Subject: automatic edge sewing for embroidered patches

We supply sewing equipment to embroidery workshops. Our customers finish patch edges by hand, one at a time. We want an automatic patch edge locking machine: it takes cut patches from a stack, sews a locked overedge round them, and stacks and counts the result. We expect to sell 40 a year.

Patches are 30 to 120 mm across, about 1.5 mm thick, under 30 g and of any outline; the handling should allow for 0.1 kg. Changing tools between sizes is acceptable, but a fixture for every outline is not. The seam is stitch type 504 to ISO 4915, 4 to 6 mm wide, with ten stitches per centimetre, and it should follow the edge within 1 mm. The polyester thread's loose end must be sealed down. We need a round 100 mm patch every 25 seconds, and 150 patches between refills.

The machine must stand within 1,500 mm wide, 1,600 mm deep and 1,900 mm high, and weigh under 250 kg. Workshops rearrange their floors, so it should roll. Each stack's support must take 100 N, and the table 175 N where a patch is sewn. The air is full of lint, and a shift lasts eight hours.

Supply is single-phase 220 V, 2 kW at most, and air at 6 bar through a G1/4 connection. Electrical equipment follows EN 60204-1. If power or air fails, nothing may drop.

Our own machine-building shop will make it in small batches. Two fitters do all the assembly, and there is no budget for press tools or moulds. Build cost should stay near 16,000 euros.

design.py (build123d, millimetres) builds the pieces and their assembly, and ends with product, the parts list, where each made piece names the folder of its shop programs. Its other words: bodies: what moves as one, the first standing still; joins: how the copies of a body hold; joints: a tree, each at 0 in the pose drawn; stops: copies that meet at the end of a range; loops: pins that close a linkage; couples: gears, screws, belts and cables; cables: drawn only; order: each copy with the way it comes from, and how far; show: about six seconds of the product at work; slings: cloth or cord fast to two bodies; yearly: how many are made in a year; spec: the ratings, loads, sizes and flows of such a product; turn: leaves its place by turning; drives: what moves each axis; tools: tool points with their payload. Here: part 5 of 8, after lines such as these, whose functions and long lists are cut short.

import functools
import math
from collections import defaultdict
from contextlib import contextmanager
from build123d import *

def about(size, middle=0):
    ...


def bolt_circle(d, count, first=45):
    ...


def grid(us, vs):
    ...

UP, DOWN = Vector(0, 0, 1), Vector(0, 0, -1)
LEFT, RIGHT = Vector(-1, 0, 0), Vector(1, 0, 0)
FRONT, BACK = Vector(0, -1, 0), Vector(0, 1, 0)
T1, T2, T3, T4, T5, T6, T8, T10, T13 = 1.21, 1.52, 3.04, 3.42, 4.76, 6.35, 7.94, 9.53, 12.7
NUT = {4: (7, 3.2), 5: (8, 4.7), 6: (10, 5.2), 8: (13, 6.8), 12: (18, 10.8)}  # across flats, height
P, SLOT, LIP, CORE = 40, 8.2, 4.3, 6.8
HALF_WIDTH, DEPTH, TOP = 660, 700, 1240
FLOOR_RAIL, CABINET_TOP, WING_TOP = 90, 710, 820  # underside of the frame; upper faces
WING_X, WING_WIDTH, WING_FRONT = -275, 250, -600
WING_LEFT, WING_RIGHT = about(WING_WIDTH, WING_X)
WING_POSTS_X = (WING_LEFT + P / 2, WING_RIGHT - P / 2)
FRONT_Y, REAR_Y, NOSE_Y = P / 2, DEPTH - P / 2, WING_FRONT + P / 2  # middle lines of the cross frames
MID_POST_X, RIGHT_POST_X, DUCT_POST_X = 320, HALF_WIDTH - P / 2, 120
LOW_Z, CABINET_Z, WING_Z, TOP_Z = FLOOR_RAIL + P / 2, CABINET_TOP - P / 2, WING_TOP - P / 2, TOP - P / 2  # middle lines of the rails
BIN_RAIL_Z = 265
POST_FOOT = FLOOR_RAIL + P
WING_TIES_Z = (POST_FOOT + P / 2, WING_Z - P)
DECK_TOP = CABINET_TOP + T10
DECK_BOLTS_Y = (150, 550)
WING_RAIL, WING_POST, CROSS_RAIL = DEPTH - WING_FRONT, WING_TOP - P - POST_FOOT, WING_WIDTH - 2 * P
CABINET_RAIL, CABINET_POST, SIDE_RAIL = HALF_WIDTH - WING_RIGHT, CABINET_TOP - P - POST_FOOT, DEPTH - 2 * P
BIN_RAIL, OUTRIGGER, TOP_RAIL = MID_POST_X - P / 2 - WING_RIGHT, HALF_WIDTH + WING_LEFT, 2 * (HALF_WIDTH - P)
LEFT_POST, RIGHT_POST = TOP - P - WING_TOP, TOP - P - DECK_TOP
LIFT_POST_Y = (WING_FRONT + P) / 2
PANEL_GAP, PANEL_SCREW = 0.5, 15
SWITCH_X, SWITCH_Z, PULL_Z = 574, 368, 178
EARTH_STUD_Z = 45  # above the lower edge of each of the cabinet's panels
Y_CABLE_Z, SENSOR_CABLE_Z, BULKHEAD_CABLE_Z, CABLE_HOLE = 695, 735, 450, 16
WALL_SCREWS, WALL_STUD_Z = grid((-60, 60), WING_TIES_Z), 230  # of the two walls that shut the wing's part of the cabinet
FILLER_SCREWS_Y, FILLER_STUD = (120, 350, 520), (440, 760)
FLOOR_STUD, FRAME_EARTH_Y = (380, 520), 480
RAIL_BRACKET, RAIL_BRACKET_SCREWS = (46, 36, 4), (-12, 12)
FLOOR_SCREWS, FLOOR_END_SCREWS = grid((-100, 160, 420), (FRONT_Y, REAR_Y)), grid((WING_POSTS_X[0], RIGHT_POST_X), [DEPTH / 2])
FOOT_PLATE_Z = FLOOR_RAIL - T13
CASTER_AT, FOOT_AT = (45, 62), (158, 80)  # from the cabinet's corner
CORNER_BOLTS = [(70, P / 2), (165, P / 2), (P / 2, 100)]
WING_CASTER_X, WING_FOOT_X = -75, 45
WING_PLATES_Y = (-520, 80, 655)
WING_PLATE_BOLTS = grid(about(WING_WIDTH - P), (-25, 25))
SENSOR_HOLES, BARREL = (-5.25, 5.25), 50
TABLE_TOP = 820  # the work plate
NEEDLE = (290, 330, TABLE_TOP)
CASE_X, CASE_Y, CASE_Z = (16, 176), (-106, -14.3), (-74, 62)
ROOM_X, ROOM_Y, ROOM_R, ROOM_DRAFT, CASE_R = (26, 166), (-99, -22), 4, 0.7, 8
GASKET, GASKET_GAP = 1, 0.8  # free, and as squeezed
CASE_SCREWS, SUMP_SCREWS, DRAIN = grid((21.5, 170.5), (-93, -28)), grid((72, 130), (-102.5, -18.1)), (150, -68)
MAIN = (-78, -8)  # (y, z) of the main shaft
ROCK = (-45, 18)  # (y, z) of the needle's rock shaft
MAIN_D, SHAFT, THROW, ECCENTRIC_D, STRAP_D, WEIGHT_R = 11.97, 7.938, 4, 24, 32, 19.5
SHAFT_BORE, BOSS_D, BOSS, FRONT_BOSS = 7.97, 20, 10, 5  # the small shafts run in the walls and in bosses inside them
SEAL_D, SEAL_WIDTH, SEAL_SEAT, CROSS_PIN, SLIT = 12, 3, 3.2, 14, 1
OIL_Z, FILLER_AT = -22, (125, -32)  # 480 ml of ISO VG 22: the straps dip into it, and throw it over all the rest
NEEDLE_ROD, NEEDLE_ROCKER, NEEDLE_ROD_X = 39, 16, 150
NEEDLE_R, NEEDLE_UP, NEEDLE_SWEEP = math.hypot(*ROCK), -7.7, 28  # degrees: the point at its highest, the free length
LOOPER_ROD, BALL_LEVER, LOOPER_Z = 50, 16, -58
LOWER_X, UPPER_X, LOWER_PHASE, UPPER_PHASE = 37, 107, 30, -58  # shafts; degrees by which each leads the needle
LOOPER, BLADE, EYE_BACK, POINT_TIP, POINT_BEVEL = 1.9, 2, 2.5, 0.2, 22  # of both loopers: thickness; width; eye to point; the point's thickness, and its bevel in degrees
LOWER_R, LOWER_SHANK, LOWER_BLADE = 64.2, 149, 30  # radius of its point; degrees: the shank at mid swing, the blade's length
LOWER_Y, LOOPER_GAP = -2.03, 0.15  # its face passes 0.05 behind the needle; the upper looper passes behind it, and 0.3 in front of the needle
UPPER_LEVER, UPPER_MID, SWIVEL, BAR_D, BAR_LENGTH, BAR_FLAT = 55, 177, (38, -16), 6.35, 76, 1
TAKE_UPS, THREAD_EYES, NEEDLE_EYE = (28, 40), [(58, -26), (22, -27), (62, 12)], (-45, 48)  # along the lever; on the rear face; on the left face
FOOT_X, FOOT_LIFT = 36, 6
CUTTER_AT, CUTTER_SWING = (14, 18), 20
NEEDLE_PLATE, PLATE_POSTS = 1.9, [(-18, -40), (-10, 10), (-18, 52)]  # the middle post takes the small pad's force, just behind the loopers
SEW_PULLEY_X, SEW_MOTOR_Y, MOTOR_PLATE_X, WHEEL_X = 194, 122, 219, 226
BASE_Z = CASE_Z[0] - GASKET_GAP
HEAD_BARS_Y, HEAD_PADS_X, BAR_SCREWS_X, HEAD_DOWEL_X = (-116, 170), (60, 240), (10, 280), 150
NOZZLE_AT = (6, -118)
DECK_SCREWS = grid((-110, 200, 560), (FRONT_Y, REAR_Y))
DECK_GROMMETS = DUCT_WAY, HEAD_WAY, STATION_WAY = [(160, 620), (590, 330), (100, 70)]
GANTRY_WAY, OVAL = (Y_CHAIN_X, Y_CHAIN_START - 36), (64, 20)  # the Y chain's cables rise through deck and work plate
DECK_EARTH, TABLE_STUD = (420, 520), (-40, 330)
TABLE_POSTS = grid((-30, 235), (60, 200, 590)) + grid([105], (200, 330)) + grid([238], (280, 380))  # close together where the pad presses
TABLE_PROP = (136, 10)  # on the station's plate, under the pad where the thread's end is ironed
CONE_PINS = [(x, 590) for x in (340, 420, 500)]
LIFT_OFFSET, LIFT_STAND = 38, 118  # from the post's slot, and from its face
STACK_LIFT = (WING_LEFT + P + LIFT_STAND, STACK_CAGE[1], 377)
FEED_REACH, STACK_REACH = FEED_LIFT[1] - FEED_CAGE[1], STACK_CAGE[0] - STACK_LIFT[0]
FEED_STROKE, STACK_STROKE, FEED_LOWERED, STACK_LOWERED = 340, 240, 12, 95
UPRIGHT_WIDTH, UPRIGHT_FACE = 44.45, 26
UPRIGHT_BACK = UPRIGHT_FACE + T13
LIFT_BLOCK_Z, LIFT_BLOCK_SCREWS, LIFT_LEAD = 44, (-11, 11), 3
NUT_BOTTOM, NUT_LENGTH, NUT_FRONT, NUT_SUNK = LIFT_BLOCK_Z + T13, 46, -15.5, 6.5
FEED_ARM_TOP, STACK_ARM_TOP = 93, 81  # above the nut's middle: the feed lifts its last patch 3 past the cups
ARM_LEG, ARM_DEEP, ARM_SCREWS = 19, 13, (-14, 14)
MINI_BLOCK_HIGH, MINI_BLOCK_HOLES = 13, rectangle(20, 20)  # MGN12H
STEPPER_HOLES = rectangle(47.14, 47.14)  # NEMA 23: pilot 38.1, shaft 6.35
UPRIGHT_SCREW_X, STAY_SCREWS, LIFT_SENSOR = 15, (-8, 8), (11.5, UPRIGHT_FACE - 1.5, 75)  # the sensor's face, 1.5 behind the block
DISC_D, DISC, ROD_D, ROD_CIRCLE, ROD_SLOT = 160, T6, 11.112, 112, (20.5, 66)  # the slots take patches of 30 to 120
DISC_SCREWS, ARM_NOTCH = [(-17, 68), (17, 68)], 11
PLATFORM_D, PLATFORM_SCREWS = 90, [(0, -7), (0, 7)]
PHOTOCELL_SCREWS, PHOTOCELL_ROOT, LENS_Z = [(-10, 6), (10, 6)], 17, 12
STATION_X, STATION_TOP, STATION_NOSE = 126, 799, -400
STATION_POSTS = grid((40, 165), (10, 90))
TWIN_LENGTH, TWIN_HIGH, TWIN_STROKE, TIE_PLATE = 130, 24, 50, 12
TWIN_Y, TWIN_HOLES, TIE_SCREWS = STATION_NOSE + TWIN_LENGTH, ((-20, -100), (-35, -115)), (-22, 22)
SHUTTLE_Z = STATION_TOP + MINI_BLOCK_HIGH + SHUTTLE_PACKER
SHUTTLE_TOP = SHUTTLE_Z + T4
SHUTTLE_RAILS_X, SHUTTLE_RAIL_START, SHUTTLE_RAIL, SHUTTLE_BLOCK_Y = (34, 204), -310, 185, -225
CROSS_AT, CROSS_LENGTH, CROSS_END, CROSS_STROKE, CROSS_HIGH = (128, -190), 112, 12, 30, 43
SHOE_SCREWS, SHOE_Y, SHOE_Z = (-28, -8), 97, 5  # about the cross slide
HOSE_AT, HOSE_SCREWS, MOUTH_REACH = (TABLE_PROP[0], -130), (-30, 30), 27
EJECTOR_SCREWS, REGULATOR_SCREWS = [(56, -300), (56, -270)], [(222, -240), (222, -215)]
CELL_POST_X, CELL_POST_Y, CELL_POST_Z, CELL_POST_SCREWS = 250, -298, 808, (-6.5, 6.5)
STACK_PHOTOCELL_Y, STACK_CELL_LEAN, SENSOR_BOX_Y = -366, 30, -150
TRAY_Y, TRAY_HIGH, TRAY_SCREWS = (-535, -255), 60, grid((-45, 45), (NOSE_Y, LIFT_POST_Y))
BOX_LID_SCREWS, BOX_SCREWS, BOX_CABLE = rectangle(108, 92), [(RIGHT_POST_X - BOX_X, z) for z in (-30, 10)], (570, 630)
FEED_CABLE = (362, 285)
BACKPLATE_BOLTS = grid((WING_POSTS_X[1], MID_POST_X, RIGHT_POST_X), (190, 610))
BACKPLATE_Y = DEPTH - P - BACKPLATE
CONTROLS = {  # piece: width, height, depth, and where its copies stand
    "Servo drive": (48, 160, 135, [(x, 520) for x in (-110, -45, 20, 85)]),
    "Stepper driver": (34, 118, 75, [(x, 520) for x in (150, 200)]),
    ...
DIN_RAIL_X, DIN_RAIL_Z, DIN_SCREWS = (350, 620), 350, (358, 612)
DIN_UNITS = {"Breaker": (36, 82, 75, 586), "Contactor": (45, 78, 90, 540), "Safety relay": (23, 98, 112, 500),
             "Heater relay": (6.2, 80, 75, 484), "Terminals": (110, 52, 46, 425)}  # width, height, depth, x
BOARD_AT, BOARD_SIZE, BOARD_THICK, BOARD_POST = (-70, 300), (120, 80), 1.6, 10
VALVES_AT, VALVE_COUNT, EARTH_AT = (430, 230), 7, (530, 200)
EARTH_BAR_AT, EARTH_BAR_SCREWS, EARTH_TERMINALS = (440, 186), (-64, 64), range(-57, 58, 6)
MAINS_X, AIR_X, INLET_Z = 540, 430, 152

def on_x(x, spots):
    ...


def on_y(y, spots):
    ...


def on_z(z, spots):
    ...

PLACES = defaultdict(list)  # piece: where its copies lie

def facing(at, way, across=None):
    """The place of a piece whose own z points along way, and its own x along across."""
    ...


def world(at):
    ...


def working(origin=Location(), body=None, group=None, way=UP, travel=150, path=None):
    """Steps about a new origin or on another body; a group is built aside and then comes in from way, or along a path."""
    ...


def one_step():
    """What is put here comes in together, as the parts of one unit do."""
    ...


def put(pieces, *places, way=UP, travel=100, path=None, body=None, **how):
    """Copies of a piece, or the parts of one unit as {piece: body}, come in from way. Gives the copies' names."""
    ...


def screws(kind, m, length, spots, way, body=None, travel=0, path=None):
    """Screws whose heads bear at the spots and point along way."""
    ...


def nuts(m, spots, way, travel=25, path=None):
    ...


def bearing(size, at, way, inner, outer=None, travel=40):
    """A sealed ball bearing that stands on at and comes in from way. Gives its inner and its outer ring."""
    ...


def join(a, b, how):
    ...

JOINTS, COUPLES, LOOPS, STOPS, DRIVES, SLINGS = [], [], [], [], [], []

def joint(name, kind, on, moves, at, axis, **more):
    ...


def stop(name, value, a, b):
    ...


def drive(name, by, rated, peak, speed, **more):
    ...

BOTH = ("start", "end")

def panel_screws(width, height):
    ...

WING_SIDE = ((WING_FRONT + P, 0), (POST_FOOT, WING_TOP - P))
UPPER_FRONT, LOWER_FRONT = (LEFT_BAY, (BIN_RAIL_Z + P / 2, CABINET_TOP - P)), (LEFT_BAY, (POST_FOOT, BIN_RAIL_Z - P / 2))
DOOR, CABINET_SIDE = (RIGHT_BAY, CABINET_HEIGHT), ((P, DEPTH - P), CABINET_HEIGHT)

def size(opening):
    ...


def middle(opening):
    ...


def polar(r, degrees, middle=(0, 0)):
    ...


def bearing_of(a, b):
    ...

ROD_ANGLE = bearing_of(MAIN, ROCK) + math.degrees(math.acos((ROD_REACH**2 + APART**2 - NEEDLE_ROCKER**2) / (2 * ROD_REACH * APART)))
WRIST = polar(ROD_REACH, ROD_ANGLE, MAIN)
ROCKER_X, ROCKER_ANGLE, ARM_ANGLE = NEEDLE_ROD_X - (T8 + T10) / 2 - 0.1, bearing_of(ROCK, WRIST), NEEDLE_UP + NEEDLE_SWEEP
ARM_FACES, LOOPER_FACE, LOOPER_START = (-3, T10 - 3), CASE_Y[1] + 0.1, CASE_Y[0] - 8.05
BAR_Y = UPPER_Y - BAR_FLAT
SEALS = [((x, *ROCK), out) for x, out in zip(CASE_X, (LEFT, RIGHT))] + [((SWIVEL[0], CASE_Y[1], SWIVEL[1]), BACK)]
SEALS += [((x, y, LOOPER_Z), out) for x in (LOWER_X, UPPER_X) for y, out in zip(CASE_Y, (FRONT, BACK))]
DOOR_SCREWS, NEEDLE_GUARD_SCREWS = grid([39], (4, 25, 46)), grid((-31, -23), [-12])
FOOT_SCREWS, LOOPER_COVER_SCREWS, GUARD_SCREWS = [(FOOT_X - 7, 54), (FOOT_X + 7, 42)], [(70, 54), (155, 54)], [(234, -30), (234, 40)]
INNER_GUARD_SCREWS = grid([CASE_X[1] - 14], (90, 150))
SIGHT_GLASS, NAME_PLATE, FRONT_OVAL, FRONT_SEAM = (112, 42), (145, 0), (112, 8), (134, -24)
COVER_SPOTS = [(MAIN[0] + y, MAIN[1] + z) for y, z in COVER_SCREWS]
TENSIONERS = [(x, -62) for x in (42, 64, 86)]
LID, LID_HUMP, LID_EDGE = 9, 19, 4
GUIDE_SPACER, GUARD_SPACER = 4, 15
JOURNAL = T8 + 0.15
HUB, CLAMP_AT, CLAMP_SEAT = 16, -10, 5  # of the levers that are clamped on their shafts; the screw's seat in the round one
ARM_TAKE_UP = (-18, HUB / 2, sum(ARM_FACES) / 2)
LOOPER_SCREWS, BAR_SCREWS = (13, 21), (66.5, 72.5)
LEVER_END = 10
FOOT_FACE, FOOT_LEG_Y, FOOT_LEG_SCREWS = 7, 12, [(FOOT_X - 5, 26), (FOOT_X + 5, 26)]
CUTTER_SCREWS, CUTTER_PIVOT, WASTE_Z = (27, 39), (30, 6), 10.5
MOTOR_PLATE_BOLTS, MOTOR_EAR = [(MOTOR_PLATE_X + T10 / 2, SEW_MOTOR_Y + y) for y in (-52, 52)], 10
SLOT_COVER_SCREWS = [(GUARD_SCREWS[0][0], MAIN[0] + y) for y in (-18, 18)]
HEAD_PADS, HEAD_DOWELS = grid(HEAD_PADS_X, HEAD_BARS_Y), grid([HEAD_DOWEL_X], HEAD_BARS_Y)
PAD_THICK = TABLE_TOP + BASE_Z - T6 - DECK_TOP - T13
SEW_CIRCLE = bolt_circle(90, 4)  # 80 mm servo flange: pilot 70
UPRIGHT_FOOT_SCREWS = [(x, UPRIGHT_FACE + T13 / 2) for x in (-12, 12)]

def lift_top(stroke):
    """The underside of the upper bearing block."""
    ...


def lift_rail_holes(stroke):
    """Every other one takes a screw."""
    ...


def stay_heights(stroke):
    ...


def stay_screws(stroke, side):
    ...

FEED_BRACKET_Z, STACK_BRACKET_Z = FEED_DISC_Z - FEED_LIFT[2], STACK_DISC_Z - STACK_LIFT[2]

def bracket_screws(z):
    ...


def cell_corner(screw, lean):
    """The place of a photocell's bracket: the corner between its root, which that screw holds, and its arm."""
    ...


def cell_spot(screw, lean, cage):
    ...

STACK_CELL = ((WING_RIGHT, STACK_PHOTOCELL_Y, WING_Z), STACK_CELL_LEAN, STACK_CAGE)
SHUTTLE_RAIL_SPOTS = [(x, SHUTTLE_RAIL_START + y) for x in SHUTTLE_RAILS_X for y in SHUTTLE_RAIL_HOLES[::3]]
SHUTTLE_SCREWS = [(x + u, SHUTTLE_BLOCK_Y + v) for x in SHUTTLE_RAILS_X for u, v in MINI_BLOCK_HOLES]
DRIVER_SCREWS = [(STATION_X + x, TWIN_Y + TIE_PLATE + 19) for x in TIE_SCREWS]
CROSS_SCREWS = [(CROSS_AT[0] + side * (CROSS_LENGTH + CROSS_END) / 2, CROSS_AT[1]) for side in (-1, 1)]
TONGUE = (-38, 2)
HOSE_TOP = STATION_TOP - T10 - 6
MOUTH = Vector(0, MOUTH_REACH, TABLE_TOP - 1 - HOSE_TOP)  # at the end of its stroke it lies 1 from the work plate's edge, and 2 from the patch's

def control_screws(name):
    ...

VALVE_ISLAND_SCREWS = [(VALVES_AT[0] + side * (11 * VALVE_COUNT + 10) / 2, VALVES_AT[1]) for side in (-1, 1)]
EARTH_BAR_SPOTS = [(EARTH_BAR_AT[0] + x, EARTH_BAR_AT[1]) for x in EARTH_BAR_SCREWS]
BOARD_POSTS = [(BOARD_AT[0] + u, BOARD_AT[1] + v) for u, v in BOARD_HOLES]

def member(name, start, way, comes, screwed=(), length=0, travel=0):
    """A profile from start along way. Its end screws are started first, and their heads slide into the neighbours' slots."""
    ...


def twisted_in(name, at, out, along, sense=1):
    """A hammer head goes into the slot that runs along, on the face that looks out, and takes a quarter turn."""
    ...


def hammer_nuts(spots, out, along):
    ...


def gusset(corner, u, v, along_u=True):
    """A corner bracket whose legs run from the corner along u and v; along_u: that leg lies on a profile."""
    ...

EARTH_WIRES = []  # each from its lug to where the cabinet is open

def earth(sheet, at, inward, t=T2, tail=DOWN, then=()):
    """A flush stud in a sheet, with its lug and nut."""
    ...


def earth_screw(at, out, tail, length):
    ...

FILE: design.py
def close(name, opening, face, out, posts, travel=6, fit=None, earthed=False):
    """A panel flush with the frame's face, on four blocks in the slots of the posts at its two sides; fit adds what it carries."""
    (u, z), (width, height) = middle(opening), size(opening)
    side, across = (RIGHT if out.Y else BACK), UP.cross(out)
    centre = side * u + UP * z + Vector(face, 0, 0) * abs(out.X) + Vector(0, face, 0) * abs(out.Y)
    for post, s in zip(posts, (-1, 1)):
        for level in (-1, 1):
            root = centre + side * (s * width / 2) + UP * level * (height / 2 - PANEL_SCREW) - out * (P / 2)
            along = out.cross(side * -s)
            join(twisted_in("Panel block", root, side * -s, along, level * round(along.Z)), post, "clamp")
    with working(group=(fit or earthed) and name.lower(), way=out, travel=travel):
        copy = put(name, facing(centre - out * T2, out, across), way=out, travel=travel)
        if fit:
            fit(copy)
        if earthed:
            earth(copy, centre + UP * (EARTH_STUD_Z - height / 2), -out)
    screws("Button", 5, 12, [centre + across * a + UP * b for a, b in panel_screws(width, height)], out)


def fit_grommet(sheet, at, out, name="Panel grommet"):
    join(put(name, facing(at, out, UP if out.X else RIGHT), way=out, travel=16), sheet, "snap")


def shut_wing(name, y, inward, cable_z, ring, path):
    """One of the wing's two walls, on the rear faces of a pair of ties; inward: where the cabinet lies."""
    spots = [(WING_X + x, z) for x, z in WALL_SCREWS]
    hammer_nuts(on_y(y, spots), BACK, RIGHT)
    with working(group=name.lower(), path=path):
        wall = put(name, (WING_X, y, 0))
        fit_grommet(wall, (WING_X, y + T2, cable_z), BACK, ring)
        earth(wall, (WING_X, y + T2 * (inward == FRONT), WALL_STUD_Z), inward)
    screws("Button", 6, 10, on_y(y + T2, spots), BACK)


def barrel_sensor(face, back, wall):
    """Screwed in until its face stands at face, and locked by a nut that bears wall further back."""
    put("Barrel sensor", facing(face, back), way=back, travel=30)
    put("Sensor nut", facing(Vector(face) + back * wall, back), way=back, travel=BARREL - wall + 2)


frame = {}
for y in (FRONT_Y, REAR_Y):
    with working(group=f"cross frame at {y:.0f}", way=BACK):
        frame["mid", y] = member("Cabinet post", (MID_POST_X, y, POST_FOOT), UP, UP, BOTH, CABINET_POST, 100)
        if y == FRONT_Y:
            frame["bin"] = member("Bin rail", (WING_RIGHT, y, BIN_RAIL_Z), RIGHT, DOWN, BOTH, BIN_RAIL, 200)
        for z in (LOW_Z, CABINET_Z):
            frame["rail", y, z] = member("Cabinet rail", (WING_RIGHT, y, z), RIGHT, LEFT, ["start"], CABINET_RAIL, 400)
        frame["right", y] = member("Cabinet post", (RIGHT_POST_X, y, POST_FOOT), UP, RIGHT, BOTH, CABINET_POST, 60)
        frame["post", 1, y] = member("Junction post", (WING_POSTS_X[1], y, POST_FOOT), UP, UP, BOTH, WING_POST, 620)
        for z, comes in zip(WING_TIES_Z, (DOWN, UP)):
            member("Cross rail", (WING_POSTS_X[0] + P / 2, y, z), RIGHT, comes, BOTH, CROSS_RAIL, 80)
        frame["post", 0, y] = member("Junction post", (WING_POSTS_X[0], y, POST_FOOT), UP, UP, BOTH, WING_POST, 700)
    if y == REAR_Y:
        for x, z in grid((MID_POST_X, RIGHT_POST_X), (LOW_Z, CABINET_Z)):
            frame["side", x, z] = member("Side rail", (x, P, z), BACK, RIGHT, BOTH, SIDE_RAIL, HALF_WIDTH + 60 - x)
for (k, x), z in grid(list(enumerate(WING_POSTS_X)), (LOW_Z, WING_Z)):
    frame["wing", k, z] = member("Wing rail", (x, WING_FRONT, z), BACK, FRONT, travel=760)
member("Cross rail", (WING_POSTS_X[0] + P / 2, LIFT_POST_Y, LOW_Z), RIGHT, FRONT, BOTH, CROSS_RAIL, 400)
frame["lift post"] = member("Wing post", (WING_POSTS_X[0], LIFT_POST_Y, POST_FOOT), UP, FRONT, BOTH, WING_POST, 400)
for k, x in enumerate(WING_POSTS_X):
    frame["post", k, NOSE_Y] = member("Wing post", (x, NOSE_Y, POST_FOOT), UP, FRONT, BOTH, WING_POST, 60)
for z in (LOW_Z, WING_Z):
    frame["nose", z] = member("Cross rail", (WING_POSTS_X[0] + P / 2, NOSE_Y, z), RIGHT, FRONT, BOTH, CROSS_RAIL, 60)
hammer_nuts(on_z(FLOOR_RAIL, FLOOR_SCREWS), DOWN, RIGHT)
hammer_nuts(on_z(FLOOR_RAIL, FLOOR_END_SCREWS), DOWN, BACK)
with working(group="floor", way=DOWN, travel=30):
    earth(put("Floor", (0, 0, FLOOR_RAIL)), (*FLOOR_STUD, FLOOR_RAIL - T1), UP, T1, FRONT)
screws("Button", 6, 10, on_z(FLOOR_RAIL - T1, FLOOR_SCREWS + FLOOR_END_SCREWS), DOWN)
shut_wing("Wing bulkhead", P, BACK, BULKHEAD_CABLE_Z, "Cover grommet", [BACK * 20, UP * 760])
frame_earth = Vector(MID_POST_X, FRAME_EARTH_Y, POST_FOOT)
join(twisted_in("Earth clamp", frame_earth, UP, BACK), frame["side", MID_POST_X, LOW_Z], "clamp")
EARTH_WIRES.append([frame_earth + UP * 8, frame_earth + UP * 32])


def caster(x, y, trail):
    return put({"Caster fork": None, "Caster wheel": None}, facing((x, y, FOOT_PLATE_Z), UP, trail), way=DOWN, travel=20)


def levelling_foot(x, y):
    with working(group=f"foot {len(PLACES['Levelling foot']) + 1}", way=DOWN, travel=40):
        put("Levelling foot", (x, y, 0))
        nuts(12, [(x, y, FOOT_PLATE_Z - NUT[12][1])], UP, 50)


for y, inward in ((0, BACK), (DEPTH, FRONT)):
    corner = lambda u, v: Vector(HALF_WIDTH - u, y, 0) + inward * v
    hammer_nuts([corner(*b) + UP * FLOOR_RAIL for b in CORNER_BOLTS[:2]], DOWN, RIGHT)
    hammer_nuts([corner(*CORNER_BOLTS[2]) + UP * FLOOR_RAIL], DOWN, BACK)
    put("Corner foot plate", facing((HALF_WIDTH, y, FLOOR_RAIL - T13 / 2), LEFT.cross(inward), LEFT), way=DOWN, travel=30)
    screws("Cap", 6, 22, [corner(*b) + UP * FOOT_PLATE_Z for b in CORNER_BOLTS], DOWN)
    caster(*tuple(corner(*CASTER_AT))[:2], LEFT)
    levelling_foot(*tuple(corner(*FOOT_AT))[:2])
for y in WING_PLATES_Y:
    bolts = [(WING_X + u, y + v) for u, v in WING_PLATE_BOLTS]
    hammer_nuts(on_z(FLOOR_RAIL, bolts), DOWN, BACK)
    put("Wing foot plate", (WING_X, y, FOOT_PLATE_Z), way=DOWN, travel=30)
    screws("Cap", 6, 22, on_z(FOOT_PLATE_Z, bolts), DOWN)
    caster(WING_X + WING_CASTER_X, y, FRONT)
    if y > 0:
        levelling_foot(WING_X + WING_FOOT_X, y)


with working(Pos(WING_X, 0, POST_FOOT)):
    hammer_nuts(on_z(0, TRAY_SCREWS), UP, RIGHT)
    put("Tray", way=FRONT, travel=400)
    screws("Button", 6, 10, on_z(T1, TRAY_SCREWS), UP, travel=70)


# ---------------------------------------------------------------- Controls

hammer_nuts(on_y(DEPTH - P, BACKPLATE_BOLTS), FRONT, UP)
with working(Pos(0, BACKPLATE_Y, 0)):
    with working(group="controls", path=[FRONT * 10, RIGHT * 900]):
        put("Backplate")
        for name, (*_, spots) in CONTROLS.items():
            put(name, *on_y(0, spots), way=FRONT, travel=20)
            screws("Button", 4, 6, on_y(-2, control_screws(name)), FRONT, travel=150)
        din_rail = put("DIN rail", (0, 0, DIN_RAIL_Z), way=FRONT, travel=20)
        screws("Button", 4, 6, [(x, -1, DIN_RAIL_Z) for x in DIN_SCREWS], FRONT, travel=20)
        for name, (*_, x) in DIN_UNITS.items():
            join(put(name, (x, 0, DIN_RAIL_Z), way=FRONT, travel=20), din_rail, "snap")
        put("Cabinet valves", facing((VALVES_AT[0], 0, VALVES_AT[1]), FRONT, RIGHT), way=FRONT, travel=20)
        screws("Cap", 4, 10, on_y(-5, VALVE_ISLAND_SCREWS), FRONT, travel=50)
        put("Earth bar", *on_y(0, [EARTH_BAR_AT]), way=FRONT, travel=20)
        screws("Cap", 4, 14, on_y(-10, EARTH_BAR_SPOTS), FRONT)
        wire = earth_screw(on_y(0, [EARTH_AT])[0], FRONT, DOWN, 6)
        EARTH_WIRES.append([*wire, wire[1] + FRONT * 60])
        put("Board post", *[facing(spot, FRONT, RIGHT) for spot in on_y(0, BOARD_POSTS)], way=FRONT, travel=20)
        put("IO board", facing((BOARD_AT[0], -BOARD_POST, BOARD_AT[1]), FRONT, RIGHT), way=FRONT, travel=20)
        screws("Button", 3, 6, on_y(-BOARD_POST - BOARD_THICK, BOARD_POSTS), FRONT)
    screws("Button", 6, 14, on_y(0, BACKPLATE_BOLTS), FRONT, path=[FRONT * 200, RIGHT * 900])


# ---------------------------------------------------------------- Lifts and cages

def lift(name, stroke, lowered, side, bracket_z):
    """At the present origin; side: toward which x its post stands. Gives the height of its nut."""
    title, screw_body, top = name.title(), name + " screw", lift_top(stroke)
    nut_z = top - NUT_LENGTH / 2 - lowered
    post_screws = [(side * LIFT_OFFSET, z + v) for z in stay_heights(stroke) for v in STAY_SCREWS]
    hammer_nuts(on_y(LIFT_STAND, post_screws), FRONT, UP)
    with working(group=name + " lift", way=FRONT, travel=300):
        put(title + " upright")
        put(title + " rail", facing((0, UPRIGHT_FACE, NUT_BOTTOM + 1), FRONT, RIGHT), way=FRONT, travel=20)
        screws("Cap", 3, 10, [(0, UPRIGHT_FACE - 3.5, NUT_BOTTOM + 1 + z) for z in lift_rail_holes(stroke)[::2]], FRONT)
        put(title + " bracket", way=DOWN, travel=bracket_z + 80)
        put("Lift stay", *[Pos(0, 0, z) * Rot(Y=90 + 90 * side) for z in stay_heights(stroke)], way=BACK, travel=20)
        screws("Sunk", 4, 18, on_y(UPRIGHT_FACE, stay_screws(stroke, side) + bracket_screws(bracket_z)), FRONT)
        put("Stepper plate", way=DOWN, travel=20)
        screws("Sunk", 5, 16, on_z(0, UPRIGHT_FOOT_SCREWS), DOWN)
        put("Mini block", facing((0, UPRIGHT_FACE, nut_z), FRONT, RIGHT), travel=lowered + 70, body=name)
        rings = []
        for z, way, travel in ((NUT_BOTTOM, UP, 50), (top, DOWN, 30)):
            with working(group=f"{name} block at {z:.0f}", way=FRONT if way == UP else UP, travel=travel):
                housing = put("Lift block", facing((0, 0, z), way, RIGHT * way.Z))
                inner, outer = bearing("608", Vector(0, 0, z) - way * 7.5, way, screw_body)
            join(outer, housing, "press")
            rings.append(inner)
            screws("Sunk", 4, 20, [(x, UPRIGHT_BACK, z - way.Z * T13 / 2) for x in LIFT_BLOCK_SCREWS], BACK)
            if way == UP:
                with one_step():  # a tube through the stepper's plate backs the lower inner ring, until both bearings are pressed on
                    screw = put(title + " screw", travel=stroke + 120, body=screw_body)
                    nut = put("Lift nut", (0, 0, nut_z), body=name)
                ends = [housing]
        ends.append(housing)
        hub = put("Lift coupling", (0, 0, 11), way=DOWN, travel=45, body=screw_body)
        motor = put({"Stepper": None, "Stepper shaft": screw_body}, facing((0, 0, 0), DOWN, RIGHT), way=DOWN, travel=30)
        screws("Cap", 4, 12, on_z(-7, STEPPER_HOLES), DOWN, travel=60)
        barrel_sensor(LIFT_SENSOR, BACK, UPRIGHT_BACK - LIFT_SENSOR[1])
        screws("Cap", 3, 25, [(x, NUT_FRONT + NUT_SUNK, nut_z + z) for x, z in MINI_BLOCK_HOLES], FRONT, name)
        put(title + " arm", (0, 0, nut_z), way=FRONT, travel=30, body=name)
        screws("Cap", 4, 25, [(0, NUT_FRONT - ARM_LEG, nut_z + z) for z in ARM_SCREWS], FRONT, name)
    screws("Cap", 6, 14, on_y(LIFT_STAND - T5, post_screws), FRONT, travel=40)
    for a, b, how in [(ring, screw, "press") for ring in rings] + [(hub, screw, "clamp"), (hub, motor[1], "clamp")]:
        join(a, b, how)
    travel = [lowered - stroke, lowered]
    joint(name, "slide", "frame", name, (0, UPRIGHT_FACE - 8, nut_z), UP, range=travel)
    joint(screw_body, "hinge", "frame", screw_body, (0, 0, NUT_BOTTOM - 4), UP)
    COUPLES.append(dict(follows=screw_body, drive=name, ratio=-360 / LIFT_LEAD, between=[screw, nut], unit=True))
    for value, end in zip(travel, ends):
        stop(name, value, nut, end)
    drive(name, motor, 400, 800, 30)  # 0.6 N m running, 1.2 holding, on a lead of 3, 33 % efficient
    return nut_z


def cage(name, reach, disc_z, arm_z):
    with working(Pos(0, -reach, 0)):
        rods = bolt_circle(ROD_CIRCLE, 6, 0)
        with working(group=name + " cage", way=FRONT, travel=200):
            put("Cage disc", (0, 0, disc_z))
            put(name.title() + " rod", *on_z(disc_z + DISC, rods), travel=20)
            screws("Cap", 6, 16, on_z(disc_z, rods), DOWN)
        screws("Sunk", 5, 12, on_z(disc_z + DISC, DISC_SCREWS), UP, travel=40)
        put("Platform", (0, 0, arm_z), travel=160, body=name)
        screws("Sunk", 4, 10, on_z(arm_z + T3, PLATFORM_SCREWS), UP, name, travel=160)


def photocell(bracket, screw, lean, cage_at):
    """Gives the place of the cell."""
    spot = cell_spot(screw, lean, cage_at)
    with working(cell_corner(screw, lean), group=bracket.lower(), way=RIGHT if lean else FRONT, travel=60):
        put(bracket)
        put("Photocell", spot, way=BACK, travel=20)
        screws("Button", 3, 8, [spot + (x, -T2, z) for x, z in PHOTOCELL_SCREWS], FRONT)
    screws("Button", 6, 10, [Vector(screw) + RIGHT * T2], RIGHT, travel=15)
    return PLACES["Photocell"][-1]


with working(Pos(STACK_LIFT) * Rot(Z=90)):
    stack_nut_z = lift("stack", STACK_STROKE, STACK_LOWERED, 1, STACK_BRACKET_Z)
close("Wing inner panel", WING_SIDE, WING_RIGHT, RIGHT, [frame["post", 1, y] for y in (NOSE_Y, FRONT_Y)], 140, lambda sheet: fit_grommet(sheet, (WING_RIGHT, SENSOR_BOX_Y, SENSOR_CABLE_Z), RIGHT))
hammer_nuts([(WING_RIGHT, y, WING_Z) for y in (STACK_PHOTOCELL_Y, SENSOR_BOX_Y - 39, SENSOR_BOX_Y + 39)], RIGHT, BACK)
stack_cell = photocell("Stack cell bracket", *STACK_CELL)
with working(Pos(STACK_LIFT) * Rot(Z=90)):
    cage("stack", STACK_REACH, STACK_BRACKET_Z, stack_nut_z + STACK_ARM_TOP)
put("Sensor box", (WING_RIGHT, SENSOR_BOX_Y, WING_Z), way=DOWN, travel=70)
screws("Button", 6, 12, [(WING_RIGHT + 3, SENSOR_BOX_Y + y, WING_Z) for y in (-39, 39)], RIGHT, travel=30)


def panel_mount(name, at, out):
    put(name, facing(at, out, RIGHT), way=out, travel=30)
    put("Panel nut", facing(at - out * T2, -out, RIGHT), way=-out, travel=25)


def fit_door(door):
    for x, z in (FEED_CABLE, BOX_CABLE):
        fit_grommet(door, (x, 0, z), FRONT)
    panel_mount("Key switch", Vector(SWITCH_X, 0, SWITCH_Z), FRONT)
    join(put("Door pull", facing((SWITCH_X, 0, PULL_Z), FRONT, RIGHT), way=FRONT, travel=20), door, "snap")


def fit_inlets(_):
    for name, x in (("Mains inlet", MAINS_X), ("Air inlet", AIR_X)):
        panel_mount(name, Vector(x, DEPTH, INLET_Z), BACK)


close("Upper front panel", UPPER_FRONT, 0, FRONT, [frame["post", 1, FRONT_Y], frame["mid", FRONT_Y]], 9, earthed=True)
close("Lower front panel", LOWER_FRONT, 0, FRONT, [frame["post", 1, FRONT_Y], frame["mid", FRONT_Y]], 9, earthed=True)
close("Door", DOOR, 0, FRONT, [frame["mid", FRONT_Y], frame["right", FRONT_Y]], 30, fit_door, earthed=True)


# ---------------------------------------------------------------- Upper frame

hammer_nuts([(RIGHT_POST_X, y, CABINET_TOP) for y in DECK_BOLTS_Y], UP, BACK)
hammer_nuts(on_z(CABINET_TOP, DECK_SCREWS), UP, RIGHT)
with working(group="deck", travel=150):
    deck = put("Deck", (0, 0, CABINET_TOP))
    put("Table post", *on_z(DECK_TOP, TABLE_POSTS), travel=20)
    put("Station post", *on_z(DECK_TOP, STATION_POSTS), travel=20)
    screws("Sunk", 6, 20, on_z(CABINET_TOP, TABLE_POSTS + STATION_POSTS), DOWN)
    for ring in put("Grommet", *on_z(DECK_TOP, DECK_GROMMETS), travel=20):
        join(ring, deck, "snap")
    fit_grommet(deck, (*GANTRY_WAY, DECK_TOP), UP, "Deck grommet")
    wire = earth_screw((*DECK_EARTH, CABINET_TOP), DOWN, FRONT, 8)
    EARTH_WIRES.append([*wire, wire[1] + DOWN * 520])
screws("Sunk", 6, 20, on_z(DECK_TOP, DECK_SCREWS), UP)
hammer_nuts([(WING_RIGHT, y, WING_Z) for y in FILLER_SCREWS_Y], RIGHT, BACK)
with working(group="deck filler", way=RIGHT, travel=14):
    earth(put("Deck filler"), (WING_RIGHT + T2, *FILLER_STUD), LEFT, then=[(WING_RIGHT - 25, FILLER_STUD[0], 700), (WING_RIGHT - 25, FILLER_STUD[0], 190)])
screws("Button", 6, 10, [(WING_RIGHT + T2, y, WING_Z) for y in FILLER_SCREWS_Y], RIGHT)
with working(group="right frame", travel=60):  # the posts' screws are tightened through the sill before it lies on the deck
    frame["sill"] = member("Upper side rail", (RIGHT_POST_X, 0, DECK_TOP + P / 2), BACK, UP, travel=60)
    for y, comes in ((FRONT_Y, FRONT), (REAR_Y, BACK)):
        frame["upper right", y] = member("Right post", (RIGHT_POST_X, y, DECK_TOP + P), UP, comes, ["start"], RIGHT_POST, 60)
screws("Cap", 6, 60, [(RIGHT_POST_X, y, DECK_TOP + P) for y in DECK_BOLTS_Y], UP)
for y, comes in ((FRONT_Y, FRONT), (REAR_Y, BACK)):
    frame["outrigger", y] = member("Outrigger", (-HALF_WIDTH, y, WING_Z), RIGHT, comes, ["end"], OUTRIGGER, 700)
frame["left sill"] = member("Side rail", (-RIGHT_POST_X, P, WING_Z), BACK, LEFT, BOTH, SIDE_RAIL, 60)
for y in (FRONT_Y, REAR_Y):
    frame["upper left", y] = member("Left post", (-RIGHT_POST_X, y, WING_TOP), UP, LEFT, BOTH, LEFT_POST, 60)
    frame["top", y] = member("Top rail", (-TOP_RAIL / 2, y, TOP_Z), RIGHT, UP, BOTH, TOP_RAIL, 60)
member("Side rail", (RIGHT_POST_X, P, TOP_Z), BACK, UP, BOTH, SIDE_RAIL, 60)
member("Side rail", (DUCT_POST_X, P, TOP_Z), BACK, LEFT, BOTH, SIDE_RAIL, 850)
frame["top left"] = member("Upper side rail", (-RIGHT_POST_X, 0, TOP_Z), BACK, FRONT, travel=760)
frame["duct post"] = member("Right post", (DUCT_POST_X, REAR_Y, DECK_TOP), UP, BACK, travel=60)
gusset((DUCT_POST_X + P / 2, REAR_Y, TOP - P), RIGHT, DOWN)
gusset((DUCT_POST_X - P / 2, REAR_Y, DECK_TOP), LEFT, UP, along_u=False)
for y, inward in ((P, BACK), (DEPTH - P, FRONT)):
    gusset((-RIGHT_POST_X, y, TOP - P), inward, DOWN)
    gusset((-RIGHT_POST_X, y, WING_TOP), inward, UP)
    gusset((RIGHT_POST_X, y, TOP - P), inward, DOWN)
    gusset((RIGHT_POST_X, y, DECK_TOP + P), inward, UP)
gusset((TOP_RAIL / 2, REAR_Y, TOP - P), LEFT, DOWN)
gusset((-TOP_RAIL / 2, REAR_Y, TOP - P), RIGHT, DOWN)
gusset((-TOP_RAIL / 2, REAR_Y, WING_TOP), RIGHT, UP)
for x in about(TOP_RAIL - RAIL_BRACKET[0]):
    hammer_nuts([(x + u, 0, TOP_Z) for u in RAIL_BRACKET_SCREWS], FRONT, RIGHT)
    put("Rail bracket", (x, 0, TOP_Z), way=FRONT, travel=20)
    screws("Button", 6, 14, [(x + u, -RAIL_BRACKET[2], TOP_Z) for u in RAIL_BRACKET_SCREWS], FRONT)


# ---------------------------------------------------------------- Thread-end station

def twin_slide(name, z, out, holes):
    parts = put({"Twin cylinder": None, "Twin rods": name}, facing((STATION_X, TWIN_Y, z), out, RIGHT * out.Z), way=out, travel=40)
    screws("Cap", 4, 25, [Vector(STATION_X, TWIN_Y + y, z) + out * (TWIN_HIGH - 7) for y in holes], out)
    joint(name, "slide", "frame", name, Vector(STATION_X + 14, TWIN_Y - 2, z) + out * TWIN_HIGH / 2, BACK, range=[0, TWIN_STROKE])
    for value in (0, TWIN_STROKE):
        stop(name, value, *parts)
    drive(name, parts, 180, 240, 200)  # two bores of 16 with rods of 8, at 6 bar
    return [Vector(STATION_X + x, TWIN_Y + TIE_PLATE, z) + out * TWIN_HIGH / 2 for x in TIE_SCREWS]


with working(group="station", way=FRONT, travel=140):
    under = STATION_TOP - T10
    put("Station plate", (0, 0, STATION_TOP))
    put("Ejector", (*EJECTOR_SCREWS[0], under), way=DOWN, travel=20)
    with working(Pos(*REGULATOR_SCREWS[0], under), group="regulator", way=DOWN, travel=20):
        put("Regulator")
        put("Gauge", way=FRONT, travel=20)
    screws("Sunk", 4, 18, on_z(STATION_TOP, EJECTOR_SCREWS + REGULATOR_SCREWS), UP)
    put("Photocell post", (CELL_POST_X, CELL_POST_Y, CELL_POST_Z), way=RIGHT, travel=20)
    screws("Sunk", 4, 20, [(CELL_POST_X + T13, CELL_POST_Y + y, STATION_TOP - T10 / 2) for y in CELL_POST_SCREWS], RIGHT)
    tie = twin_slide("suction", under, DOWN, TWIN_HOLES[1])
    with working(body="suction"):
        with working(group="suction hose", way=DOWN, travel=45):
            put("Hose arm")
            put({"Suction nozzle": None, "Suction hose": None}, (*HOSE_AT, HOSE_TOP), way=-MOUTH.normalized(), travel=55)
            screws("Button", 4, 10, [(HOSE_AT[0] + x, HOSE_AT[1], HOSE_TOP + T2) for x in HOSE_SCREWS], UP)
        screws("Button", 4, 10, [spot + BACK * T2 for spot in tie], BACK)
    put("Shuttle rail", *[(x, SHUTTLE_RAIL_START, STATION_TOP) for x in SHUTTLE_RAILS_X], travel=20)
    screws("Cap", 3, 10, on_z(STATION_TOP + 3.5, SHUTTLE_RAIL_SPOTS), UP)
    tie = twin_slide("shuttle", STATION_TOP, UP, TWIN_HOLES[0])
    with working(body="shuttle"):
        blocks = [(x, SHUTTLE_BLOCK_Y) for x in SHUTTLE_RAILS_X]
        put("Mini block", *on_z(STATION_TOP, blocks), way=BACK, travel=140)
        put("Shuttle packer", *on_z(STATION_TOP + MINI_BLOCK_HIGH, blocks), travel=20)
        put("Shuttle driver", travel=40)
        screws("Button", 4, 12, [spot + BACK * T3 for spot in tie], BACK, path=[BACK * 45, UP * 60])
        with working(group="shuttle table", travel=20):
            put("Shuttle table", (0, 0, SHUTTLE_Z))
            with one_step():
                cross = put({"Cross barrel": None, "Cross slider": "iron"}, (*CROSS_AT, SHUTTLE_TOP), travel=20)
                put("Cross end", *on_z(SHUTTLE_TOP, CROSS_SCREWS))
            screws("Cap", 4, 45, on_z(SHUTTLE_TOP + CROSS_HIGH - 6, CROSS_SCREWS), UP)
            nuts(4, on_z(SHUTTLE_Z, CROSS_SCREWS), DOWN)
        screws("Sunk", 3, 35, on_z(SHUTTLE_TOP, SHUTTLE_SCREWS), UP)
        screws("Sunk", 3, 8, on_z(SHUTTLE_TOP, DRIVER_SCREWS), UP)
        with working(Pos(*CROSS_AT, SHUTTLE_TOP), "iron"):
            with working(group="hot shoe", travel=60):
                put("Shoe arm")
                put("Shoe guard", way=DOWN, travel=20)
                put("Hot shoe", way=DOWN, travel=30)
                screws("Button", 4, 10, [(x, SHOE_Y, SHOE_Z + T3) for x in SHOE_SCREWS], UP)
            screws("Button", 4, 10, [(x, 31 + T3, 28) for x in SHOE_SCREWS], BACK)
            joint("iron", "slide", "shuttle", "iron", (sum(TONGUE) / 2, 0, 24), RIGHT, range=[0, CROSS_STROKE])
    put("Table prop", (*TABLE_PROP, STATION_TOP), travel=20)
    screws("Sunk", 4, 16, [(*TABLE_PROP, under)], DOWN)
screws("Sunk", 6, 20, on_z(STATION_TOP, STATION_POSTS), UP)
for value in (0, CROSS_STROKE):
    stop("iron", value, *cross)
drive("iron", cross, 150, 188, 200)  # bore 20 at 6 bar


# ---------------------------------------------------------------- Work plate and cone pins

put("Cone pin", *on_z(DECK_TOP, CONE_PINS), travel=30)
with working(group="work plate", travel=100):
    work_plate = put("Work plate", (0, 0, TABLE_TOP))
    fit_grommet(work_plate, (*GANTRY_WAY, TABLE_TOP), UP, "Table grommet")
    earth(work_plate, (*TABLE_STUD, TABLE_TOP), DOWN, T3, FRONT, [(GANTRY_WAY[0] + 26, GANTRY_WAY[1] + 3, z) for z in (780, 190)])
screws("Sunk", 4, 12, on_z(TABLE_TOP, TABLE_POSTS + [TABLE_PROP]), UP, path=[UP * 120, FRONT * 1200])


# ---------------------------------------------------------------- Sewing head

def in_yz(x, at, degrees):
    """A flat piece square to X, its own x at that angle from +Y toward +Z."""
    return facing((x, *at), RIGHT, (0, *polar(1, degrees)))


def in_xz(y, at, degrees):
    """A flat piece square to Y with its own z to the front, its own x at that angle from +X toward +Z."""
    u, w = polar(1, degrees)
    return facing((at[0], y, at[1]), FRONT, (u, 0, w))


def set_screw(place, at, way, m=4, length=4, body=None):
    """A set screw, given in the coordinates of the piece at place, with its point at at."""
    way = (place * Pos(way)).position - place.position
    screws("Set", m, length, [(place * Pos(at)).position + way * length], way, body, travel=8)


def set_collar(place, bore, way, body, travel=20, path=None):
    with working(body=body, group=f"collar {len(PLACES['Small collar']) + 1}", way=way, travel=travel, path=path):
        put("Small collar", place)
        set_screw(place, (bore / 2, 0, 4), RIGHT)

def cross_pin(at, way, lever, spindle_, body=None):
    """A spring pin, driven in from way through a lever and its shaft."""
    pin = put("Cross pin", facing(at, way), way=way, travel=18, body=body)
    for other in (lever, spindle_):
        join(pin, other, "press")


def clamp_lever(lever, place, z, way, m, spindle_):
    """The screw across a lever's slit, which goes in along way in the lever's coordinates."""
    screws("Cap", m, HUB, [(place * Pos(Vector(CLAMP_AT, 0, z) - way * HUB / 2)).position], place.position - (place * Pos(way)).position)
    join(lever, spindle_, "clamp")


def thread_eye(place):
    put("Thread eye", place, way=(place * Pos(UP)).position - place.position, travel=10)


def crank_and_rod(name, piece_, x, throw, toward, lever=None):
    """An eccentric whose throw points at that angle, with its rod, counterweight and lever; they are lowered into the housing as one."""
    centre = polar(THROW, throw, MAIN)
    place = in_yz(x, centre, throw)
    with working(body="main shaft", group=name + " eccentric", travel=145):
        put("Eccentric", place)
        set_screw(place, (MAIN_D / 2 - THROW, 0, -JOURNAL / 2 - 4), RIGHT, length=10)  # it is turned on the shaft to time its part
        put(piece_, in_yz(x, centre, bearing_of(centre, toward)), way=RIGHT, travel=20, body=name + " rod")
        with working(group=name + " counterweight", way=RIGHT, travel=20):
            place = in_yz(x + JOURNAL / 2, MAIN, throw)
            put("Counterweight", place)
            set_screw(place, (MAIN_D / 2, 0, T8 / 2), RIGHT, length=5)
        joint(name + " rod", "hinge", "main shaft", name + " rod", (x, *centre), RIGHT)
        if lever:
            return ball_lever(name, lever)


def ball_lever(name, place):
    """With its spherical bearing, whose outer ring slides in the rod's eye."""
    ball = place * Pos(0, 0, BALL_LEVER)
    with working(body=name, group=name + " ball lever", way=LEFT, travel=15):
        lever = put("Upper ball lever" if name == "upper looper" else "Ball lever", place)
        with one_step():
            join(put("Rod bearing inner", ball, way=(ball.position - place.position).normalized(), travel=12), lever, "press")
            put("Rod bearing outer", facing(ball.position, RIGHT), body=name + " bearing")
    joint(name + " bearing", "slide", name + " rod", name + " bearing", ball.position, RIGHT)
    LOOPS.append(dict(between=[name + " bearing", name], type="ball", at=world(ball.position), axis=list(RIGHT)))
    return lever


def looper_drive(name, x, phase):
    """Eccentric, rod and ball lever of a looper's shaft. Gives the angle by which the shaft is turned from mid swing, and the lever."""
    throw = 270 + phase
    y, z = polar(THROW, throw, MAIN)
    ball_z = z - math.sqrt(LOOPER_ROD**2 - (y - MAIN[0])**2)
    swing = math.degrees(math.asin((ball_z - LOOPER_Z) / BALL_LEVER))
    u, w = polar(1, swing)
    lever = crank_and_rod(name, "Looper rod", x + BALL_LEVER - 0.25, throw, (MAIN[0], ball_z), facing((x, MAIN[0], LOOPER_Z), (u, 0, w), (w, 0, -u)))
    joint(name, "hinge", "frame", name, (x, CASE_Y[1], LOOPER_Z), BACK)
    return swing, lever


with working(Pos(NEEDLE)):
    bars = [(0, y, DECK_TOP - TABLE_TOP) for y in HEAD_BARS_Y]
    put("Head bar", *bars, travel=30)
    screws("Sunk", 6, 20, [(x, y, z + T13) for x in BAR_SCREWS_X for _, y, z in bars], UP)
    put("Head pad", *on_z(BASE_Z - T6 - PAD_THICK, HEAD_PADS), travel=30)
    with working(group="sewing head", path=[RIGHT * 40, UP * 120]):
        head_housing = put("Head housing")
        for at, out in SEALS:
            join(put("Shaft seal", facing(Vector(at) - out * SEAL_SEAT, out), way=out, travel=10), head_housing, "press")
        screws("Set", 8, 8, on_y(CASE_Y[1], [DRAIN]), BACK)  # the drain plug
        lower_swing, lower_lever = looper_drive("lower looper", LOWER_X, LOWER_PHASE)
        upper_swing, upper_lever = looper_drive("upper looper", UPPER_X, UPPER_PHASE)
        crank_and_rod("needle", "Needle rod", NEEDLE_ROD_X, ROD_ANGLE + 180, WRIST)
        main_shaft = put("Main shaft", facing((CASE_X[0], *MAIN), RIGHT), way=RIGHT, travel=170, body="main shaft")
        for x, way, travel in ((CASE_X[0] + 8, LEFT, 20), (CASE_X[1] - 8, RIGHT, 100)):
            inner, outer = bearing("6001", (x, *MAIN), way, "main shaft", travel=travel)
            join(inner, main_shaft, "glue")  # retaining compound: the eccentrics slide along the same diameter
            join(outer, head_housing, "press")
        put("End cover", facing((CASE_X[0], *MAIN), LEFT, FRONT), way=LEFT, travel=20)
        with working(facing((CASE_X[1], *MAIN), RIGHT, BACK), group="seal cover", way=RIGHT, travel=90):
            seal_cover = put("Seal cover")
            join(put("Main seal", (0, 0, 0.2), way=DOWN, travel=15), seal_cover, "press")
        for x, out in zip(CASE_X, (LEFT, RIGHT)):
            screws("Sunk", 3, 12, on_x(x + out.X * T6, COVER_SPOTS), out)
        with working(body="needle"):
            rocker = put("Needle rocker", in_yz(ROCKER_X, ROCK, ROCKER_ANGLE), travel=60)
            join(put("Wrist pin", facing((NEEDLE_ROD_X + T8 / 2 - 18, *WRIST), RIGHT), path=[[-20, 0, 0], [0, 0, 60]]), rocker, "press")
            rock_shaft = put("Rock shaft", in_yz(ARM_FACES[0], ROCK, ARM_ANGLE + 90), way=LEFT, travel=190)
            cross_pin((ROCKER_X, *ROCK), Vector(0, *polar(1, ROCKER_ANGLE - 90)), rocker, rock_shaft)
            set_collar(facing((CASE_X[0] - 0.05, *ROCK), LEFT, UP), SHAFT, LEFT, None, 30)
            set_collar(facing((CASE_X[1] + 0.05, *ROCK), RIGHT, UP), SHAFT, RIGHT, None)
            place = in_yz(0, ROCK, ARM_ANGLE)
            with working(group="needle arm", way=LEFT, travel=20):
                needle_arm = put("Needle arm", place)
                put("Needle", place, way=(0, *polar(1, ARM_ANGLE - 90)), travel=12)
                set_screw(place, (NEEDLE_R + 0.8, 4, 0), RIGHT, 3)
                thread_eye(place * facing(ARM_TAKE_UP, BACK, RIGHT))
            clamp_lever(needle_arm, place, ARM_TAKE_UP[2], FRONT, 4, rock_shaft)
        joint("sewing", "hinge", "frame", "main shaft", (CASE_X[1] - 4, *MAIN), RIGHT)
        joint("needle", "hinge", "frame", "needle", (CASE_X[0] + 5, *ROCK), RIGHT)
        LOOPS.append(dict(between=["needle rod", "needle"], at=world((NEEDLE_ROD_X, *WRIST)), axis=list(RIGHT)))

        set_collar(facing((LOWER_X, ROOM_Y[0] + FRONT_BOSS + 0.02, LOOPER_Z), BACK, DOWN), SHAFT, DOWN, "lower looper", 30)  # with the one outside, it takes out the end play
        for name, x, swing, lever in (("lower looper", LOWER_X, lower_swing, lower_lever), ("upper looper", UPPER_X, upper_swing, upper_lever)):
            u, w = polar(1, swing - 90)
            across, hub, clamped = Vector(u, 0, w), Vector(x, MAIN[0], LOOPER_Z), name == "upper looper"
            looper_shaft = put("Upper looper shaft" if clamped else "Looper shaft", facing((x, LOOPER_START, LOOPER_Z), BACK, across), way=FRONT, travel=120, body=name)
            if clamped:
                screws("Cap", 5, 16, [hub + across * CLAMP_SEAT + across.cross(BACK) * CLAMP_AT], across, name)
                join(lever, looper_shaft, "clamp")
            else:
                cross_pin(hub, across, lever, looper_shaft, name)
            set_collar(facing((x, CASE_Y[0] - 0.02, LOOPER_Z), FRONT, UP), SHAFT, FRONT, name)
        with working(body="lower looper", group="lower looper", way=BACK, travel=20):
            place = in_xz(LOWER_Y, (LOWER_X, LOOPER_Z), LOWER_SHANK + lower_swing)
            put("Looper holder", place)
            set_screw(place, (0, -SHAFT / 2, T10 / 2), FRONT, 5, 5)
            put("Lower looper", place * Pos(0, 0, -LOOPER), way=BACK, travel=10)
            screws("Button", 3, 8, [(place * Pos(x, 0, -LOOPER)).position for x in LOOPER_SCREWS], BACK)
        for at, across in zip(THREAD_EYES, (RIGHT, RIGHT, UP)):
            thread_eye(facing(*on_y(CASE_Y[1], [at]), BACK, across))
        thread_eye(facing((CASE_X[0], *NEEDLE_EYE), LEFT, BACK))
        pin = polar(UPPER_LEVER, UPPER_MID + upper_swing, (UPPER_X, LOOPER_Z))
        bar_angle = bearing_of(pin, SWIVEL)
        along = Vector(polar(1, bar_angle)[0], 0, polar(1, bar_angle)[1])
        with working(body="upper looper"):
            place = in_xz(LOOPER_FACE + T10 / 2, (UPPER_X, LOOPER_Z), UPPER_MID + upper_swing)
            with working(group="upper looper lever", way=BACK, travel=20):
                lever = put("Upper looper lever", place)
                join(put("Pin bush", place * Pos(UPPER_LEVER, 0, -T10 / 2), way=BACK, travel=15), lever, "press")
                for x in TAKE_UPS:
                    thread_eye(place * facing((x, -0.375 * LEVER_END, 0), FRONT, RIGHT))
            clamp_lever(lever, place, 0, BACK, 5, looper_shaft)
        with working(body="looper bar", group="upper looper", way=BACK, travel=45):
            place = in_xz(BAR_Y, pin, bar_angle)
            bar = put("Looper bar", place)
            with working(facing((SWIVEL[0], CASE_Y[1], SWIVEL[1]), BACK, along), "swivel", group="swivel", way=-along, travel=60):
                swivel = put("Swivel guide")
                join(put("Oil wick", way=DOWN, travel=45), swivel, "press")
            join(put("Bar pin", place * Pos(0, 0, -BAR_D / 2), way=BACK, travel=20), bar, "press")
            put("Upper looper", place * Pos(0, 0, -BAR_FLAT - LOOPER), way=BACK, travel=10)
            screws("Button", 3, 6, [(place * Pos(x, 0, -BAR_FLAT - LOOPER)).position for x in BAR_SCREWS], BACK)
        set_collar(facing((SWIVEL[0], ROOM_Y[1] - BOSS - 0.05, SWIVEL[1]), FRONT, RIGHT), SHAFT, FRONT, "swivel", path=[FRONT * 11.5, RIGHT * 40, DOWN * 80])
        joint("swivel", "hinge", "frame", "swivel", (SWIVEL[0], CASE_Y[1] - 10, SWIVEL[1]), BACK)
        joint("looper bar", "slide", "swivel", "looper bar", (SWIVEL[0], BAR_Y, SWIVEL[1]), along)
        LOOPS.append(dict(between=["upper looper", "looper bar"], at=world((pin[0], LOOPER_FACE + T10 - 3, pin[1])), axis=list(BACK)))
        with working(Pos(CASE_X[0] - GUARD_SPACER, 0, 0)):
            put("Guard spacer", *[facing(spot, RIGHT) for spot in on_x(0, NEEDLE_GUARD_SCREWS)], way=DOWN, travel=80)
            put("Needle guard", way=DOWN, travel=80)
            screws("Cap", 3, 22, on_x(-T2, NEEDLE_GUARD_SCREWS), LEFT)

        squeeze = (GASKET - GASKET_GAP) / 2
        put("Head gasket", (0, 0, BASE_Z - squeeze), way=DOWN, travel=20)
        with working(Pos(0, 0, BASE_Z), group="head base", way=DOWN, travel=90):
            head_base = put("Head base")
            put("Needle plate post", *on_z(0, PLATE_POSTS), travel=20)
            screws("Sunk", 4, 14, on_z(-T6, PLATE_POSTS), DOWN)
        screws("Sunk", 4, 16, on_z(BASE_Z - T6, CASE_SCREWS), DOWN)
        screws("Sunk", 3, 12, on_z(BASE_Z - T6, SUMP_SCREWS), DOWN)
        put("Head gasket", (0, 0, CASE_Z[1] - squeeze), travel=20)
        put("Head lid", (0, 0, CASE_Z[1] + GASKET_GAP), travel=20)
        screws("Cap", 4, 14, on_z(CASE_Z[1] + GASKET_GAP + LID - 4.5, CASE_SCREWS), UP)
        put("Oil filler", (*FILLER_AT, CASE_Z[1] + GASKET_GAP + LID_HUMP), travel=120)
        put("Thread rail", (0, 0, CASE_Z[1] + GASKET_GAP + LID), travel=20)
        put("Tensioner", *on_z(CASE_Z[1] + GASKET_GAP + LID + T2, TENSIONERS), travel=20)
        with working(Pos(*CUTTER_AT, 0), group="needle plate", path=[UP * 2, LEFT * 60]):
            put("Needle plate", (-CUTTER_AT[0], -CUTTER_AT[1], 0))
            cutter = put({"Cutter body": None, "Cutter blade": "blade"}, travel=40)
            screws("Button", 3, 6, [(0, y, -NEEDLE_PLATE) for y in CUTTER_SCREWS], DOWN)
            joint("cutter", "hinge", "frame", "blade", (-5.6, *CUTTER_PIVOT), LEFT, range=[0, CUTTER_SWING])
        screws("Sunk", 3, 8, on_z(0, PLATE_POSTS), UP)
        foot_cylinder = put({"Foot cylinder": None, "Foot piston": "foot"}, way=BACK, travel=40)
        screws("Cap", 3, 25, on_y(FOOT_FACE, FOOT_SCREWS), BACK)
        put("Presser foot", way=BACK, travel=40, body="foot")
        screws("Button", 3, 6, on_y(FOOT_LEG_Y + T2, FOOT_LEG_SCREWS), BACK, "foot")
        joint("foot", "slide", "frame", "foot", (FOOT_X, -4, 48), UP, range=[0, FOOT_LIFT])
        put("Looper cover", way=BACK, travel=30)
        screws("Button", 3, 5, on_y(CASE_Y[1] + T1, LOOPER_COVER_SCREWS), BACK)
        put("Head door", (0, CASE_Y[0], 0), way=FRONT, travel=20)
        put("Guide spacer", *[facing(spot, FRONT) for spot in on_y(CASE_Y[0] - T2, DOOR_SCREWS)], way=FRONT, travel=20)
        put("Thread guide", (0, CASE_Y[0] - T2 - GUIDE_SPACER, 0), way=FRONT, travel=20)
        screws("Button", 3, 10, on_y(CASE_Y[0] - 2 * T2 - GUIDE_SPACER, DOOR_SCREWS), FRONT)
        put("Sight glass", facing((SIGHT_GLASS[0], CASE_Y[0], SIGHT_GLASS[1]), FRONT), way=FRONT, travel=20)
        join(put("Name plate", (NAME_PLATE[0], CASE_Y[0], NAME_PLATE[1]), way=FRONT, travel=20), head_housing, "glue")

        put("Sewing motor plate", (MOTOR_PLATE_X, SEW_MOTOR_Y, MAIN[1]), travel=20)
        screws("Cap", 5, 16, on_z(BASE_Z + MOTOR_EAR, MOTOR_PLATE_BOLTS), UP)
        motor_face = MOTOR_PLATE_X + T10
        sewing_servo = put({"Sewing servo": None, "Sewing servo encoder": None, "Sewing servo shaft": "sewing rotor"}, facing((motor_face, SEW_MOTOR_Y, MAIN[1]), RIGHT, UP), way=RIGHT, travel=60)
        screws("Cap", 5, 16, [(motor_face + 7, SEW_MOTOR_Y + y, MAIN[1] + z) for y, z in SEW_CIRCLE], RIGHT, travel=100)
        pulleys = []
        for y, body, way, tip in ((MAIN[0], "main shaft", RIGHT, MAIN_D / 2), (SEW_MOTOR_Y, "sewing rotor", LEFT, 5.5)):
            place = facing((SEW_PULLEY_X, y, MAIN[1]), RIGHT, UP)
            pulleys.append(put("Sewing pulley", place, way=way, travel=70, body=body))
            set_screw(place, (tip, 0, 15.5), RIGHT, 5, 8, body)
        sewing_belt = put("Sewing belt", (SEW_PULLEY_X, (MAIN[0] + SEW_MOTOR_Y) / 2, MAIN[1]), in_place="wound")  # laid over both pulleys with the motor slid in
        joint("sewing rotor", "hinge", "frame", "sewing rotor", (motor_face, SEW_MOTOR_Y, MAIN[1]), RIGHT)
        put("Belt guard", travel=140)
        put("Inner guard", travel=150)
        put("Slot cover", way=RIGHT, travel=40)
        screws("Button", 4, 6, on_z(BASE_Z + T2, GUARD_SCREWS + INNER_GUARD_SCREWS + SLOT_COVER_SCREWS), UP)
        place = facing((WHEEL_X, *MAIN), RIGHT, UP)
        put("Hand wheel", place, way=RIGHT, travel=40, body="main shaft")
        set_screw(place, (MAIN_D / 2, 0, 9), RIGHT, body="main shaft")
        put("Air nozzle", (*NOZZLE_AT, BASE_Z), travel=30)
    for pin in put("Head dowel", *on_z(BASE_Z - 24, HEAD_DOWELS), travel=30):
        join(pin, head_base, "press")
    screws("Cap", 6, 25, on_z(BASE_Z, HEAD_PADS), UP)
COUPLES.append(dict(follows="sewing rotor", drive="sewing", between=pulleys[::-1], belt=sewing_belt))
drive("sewing", (sewing_servo[0], sewing_servo[2]), 1.2, 3.6, 33000)
for value in (0, FOOT_LIFT):
    stop("foot", value, *foot_cylinder)
drive("foot", foot_cylinder, 40, 40, 100)  # bore 10 at 6 bar presses with 47 N, less the 7 N of the spring, which lifts it when air or power fails
drive("cutter", cutter, 0.3, 0.3, 600)
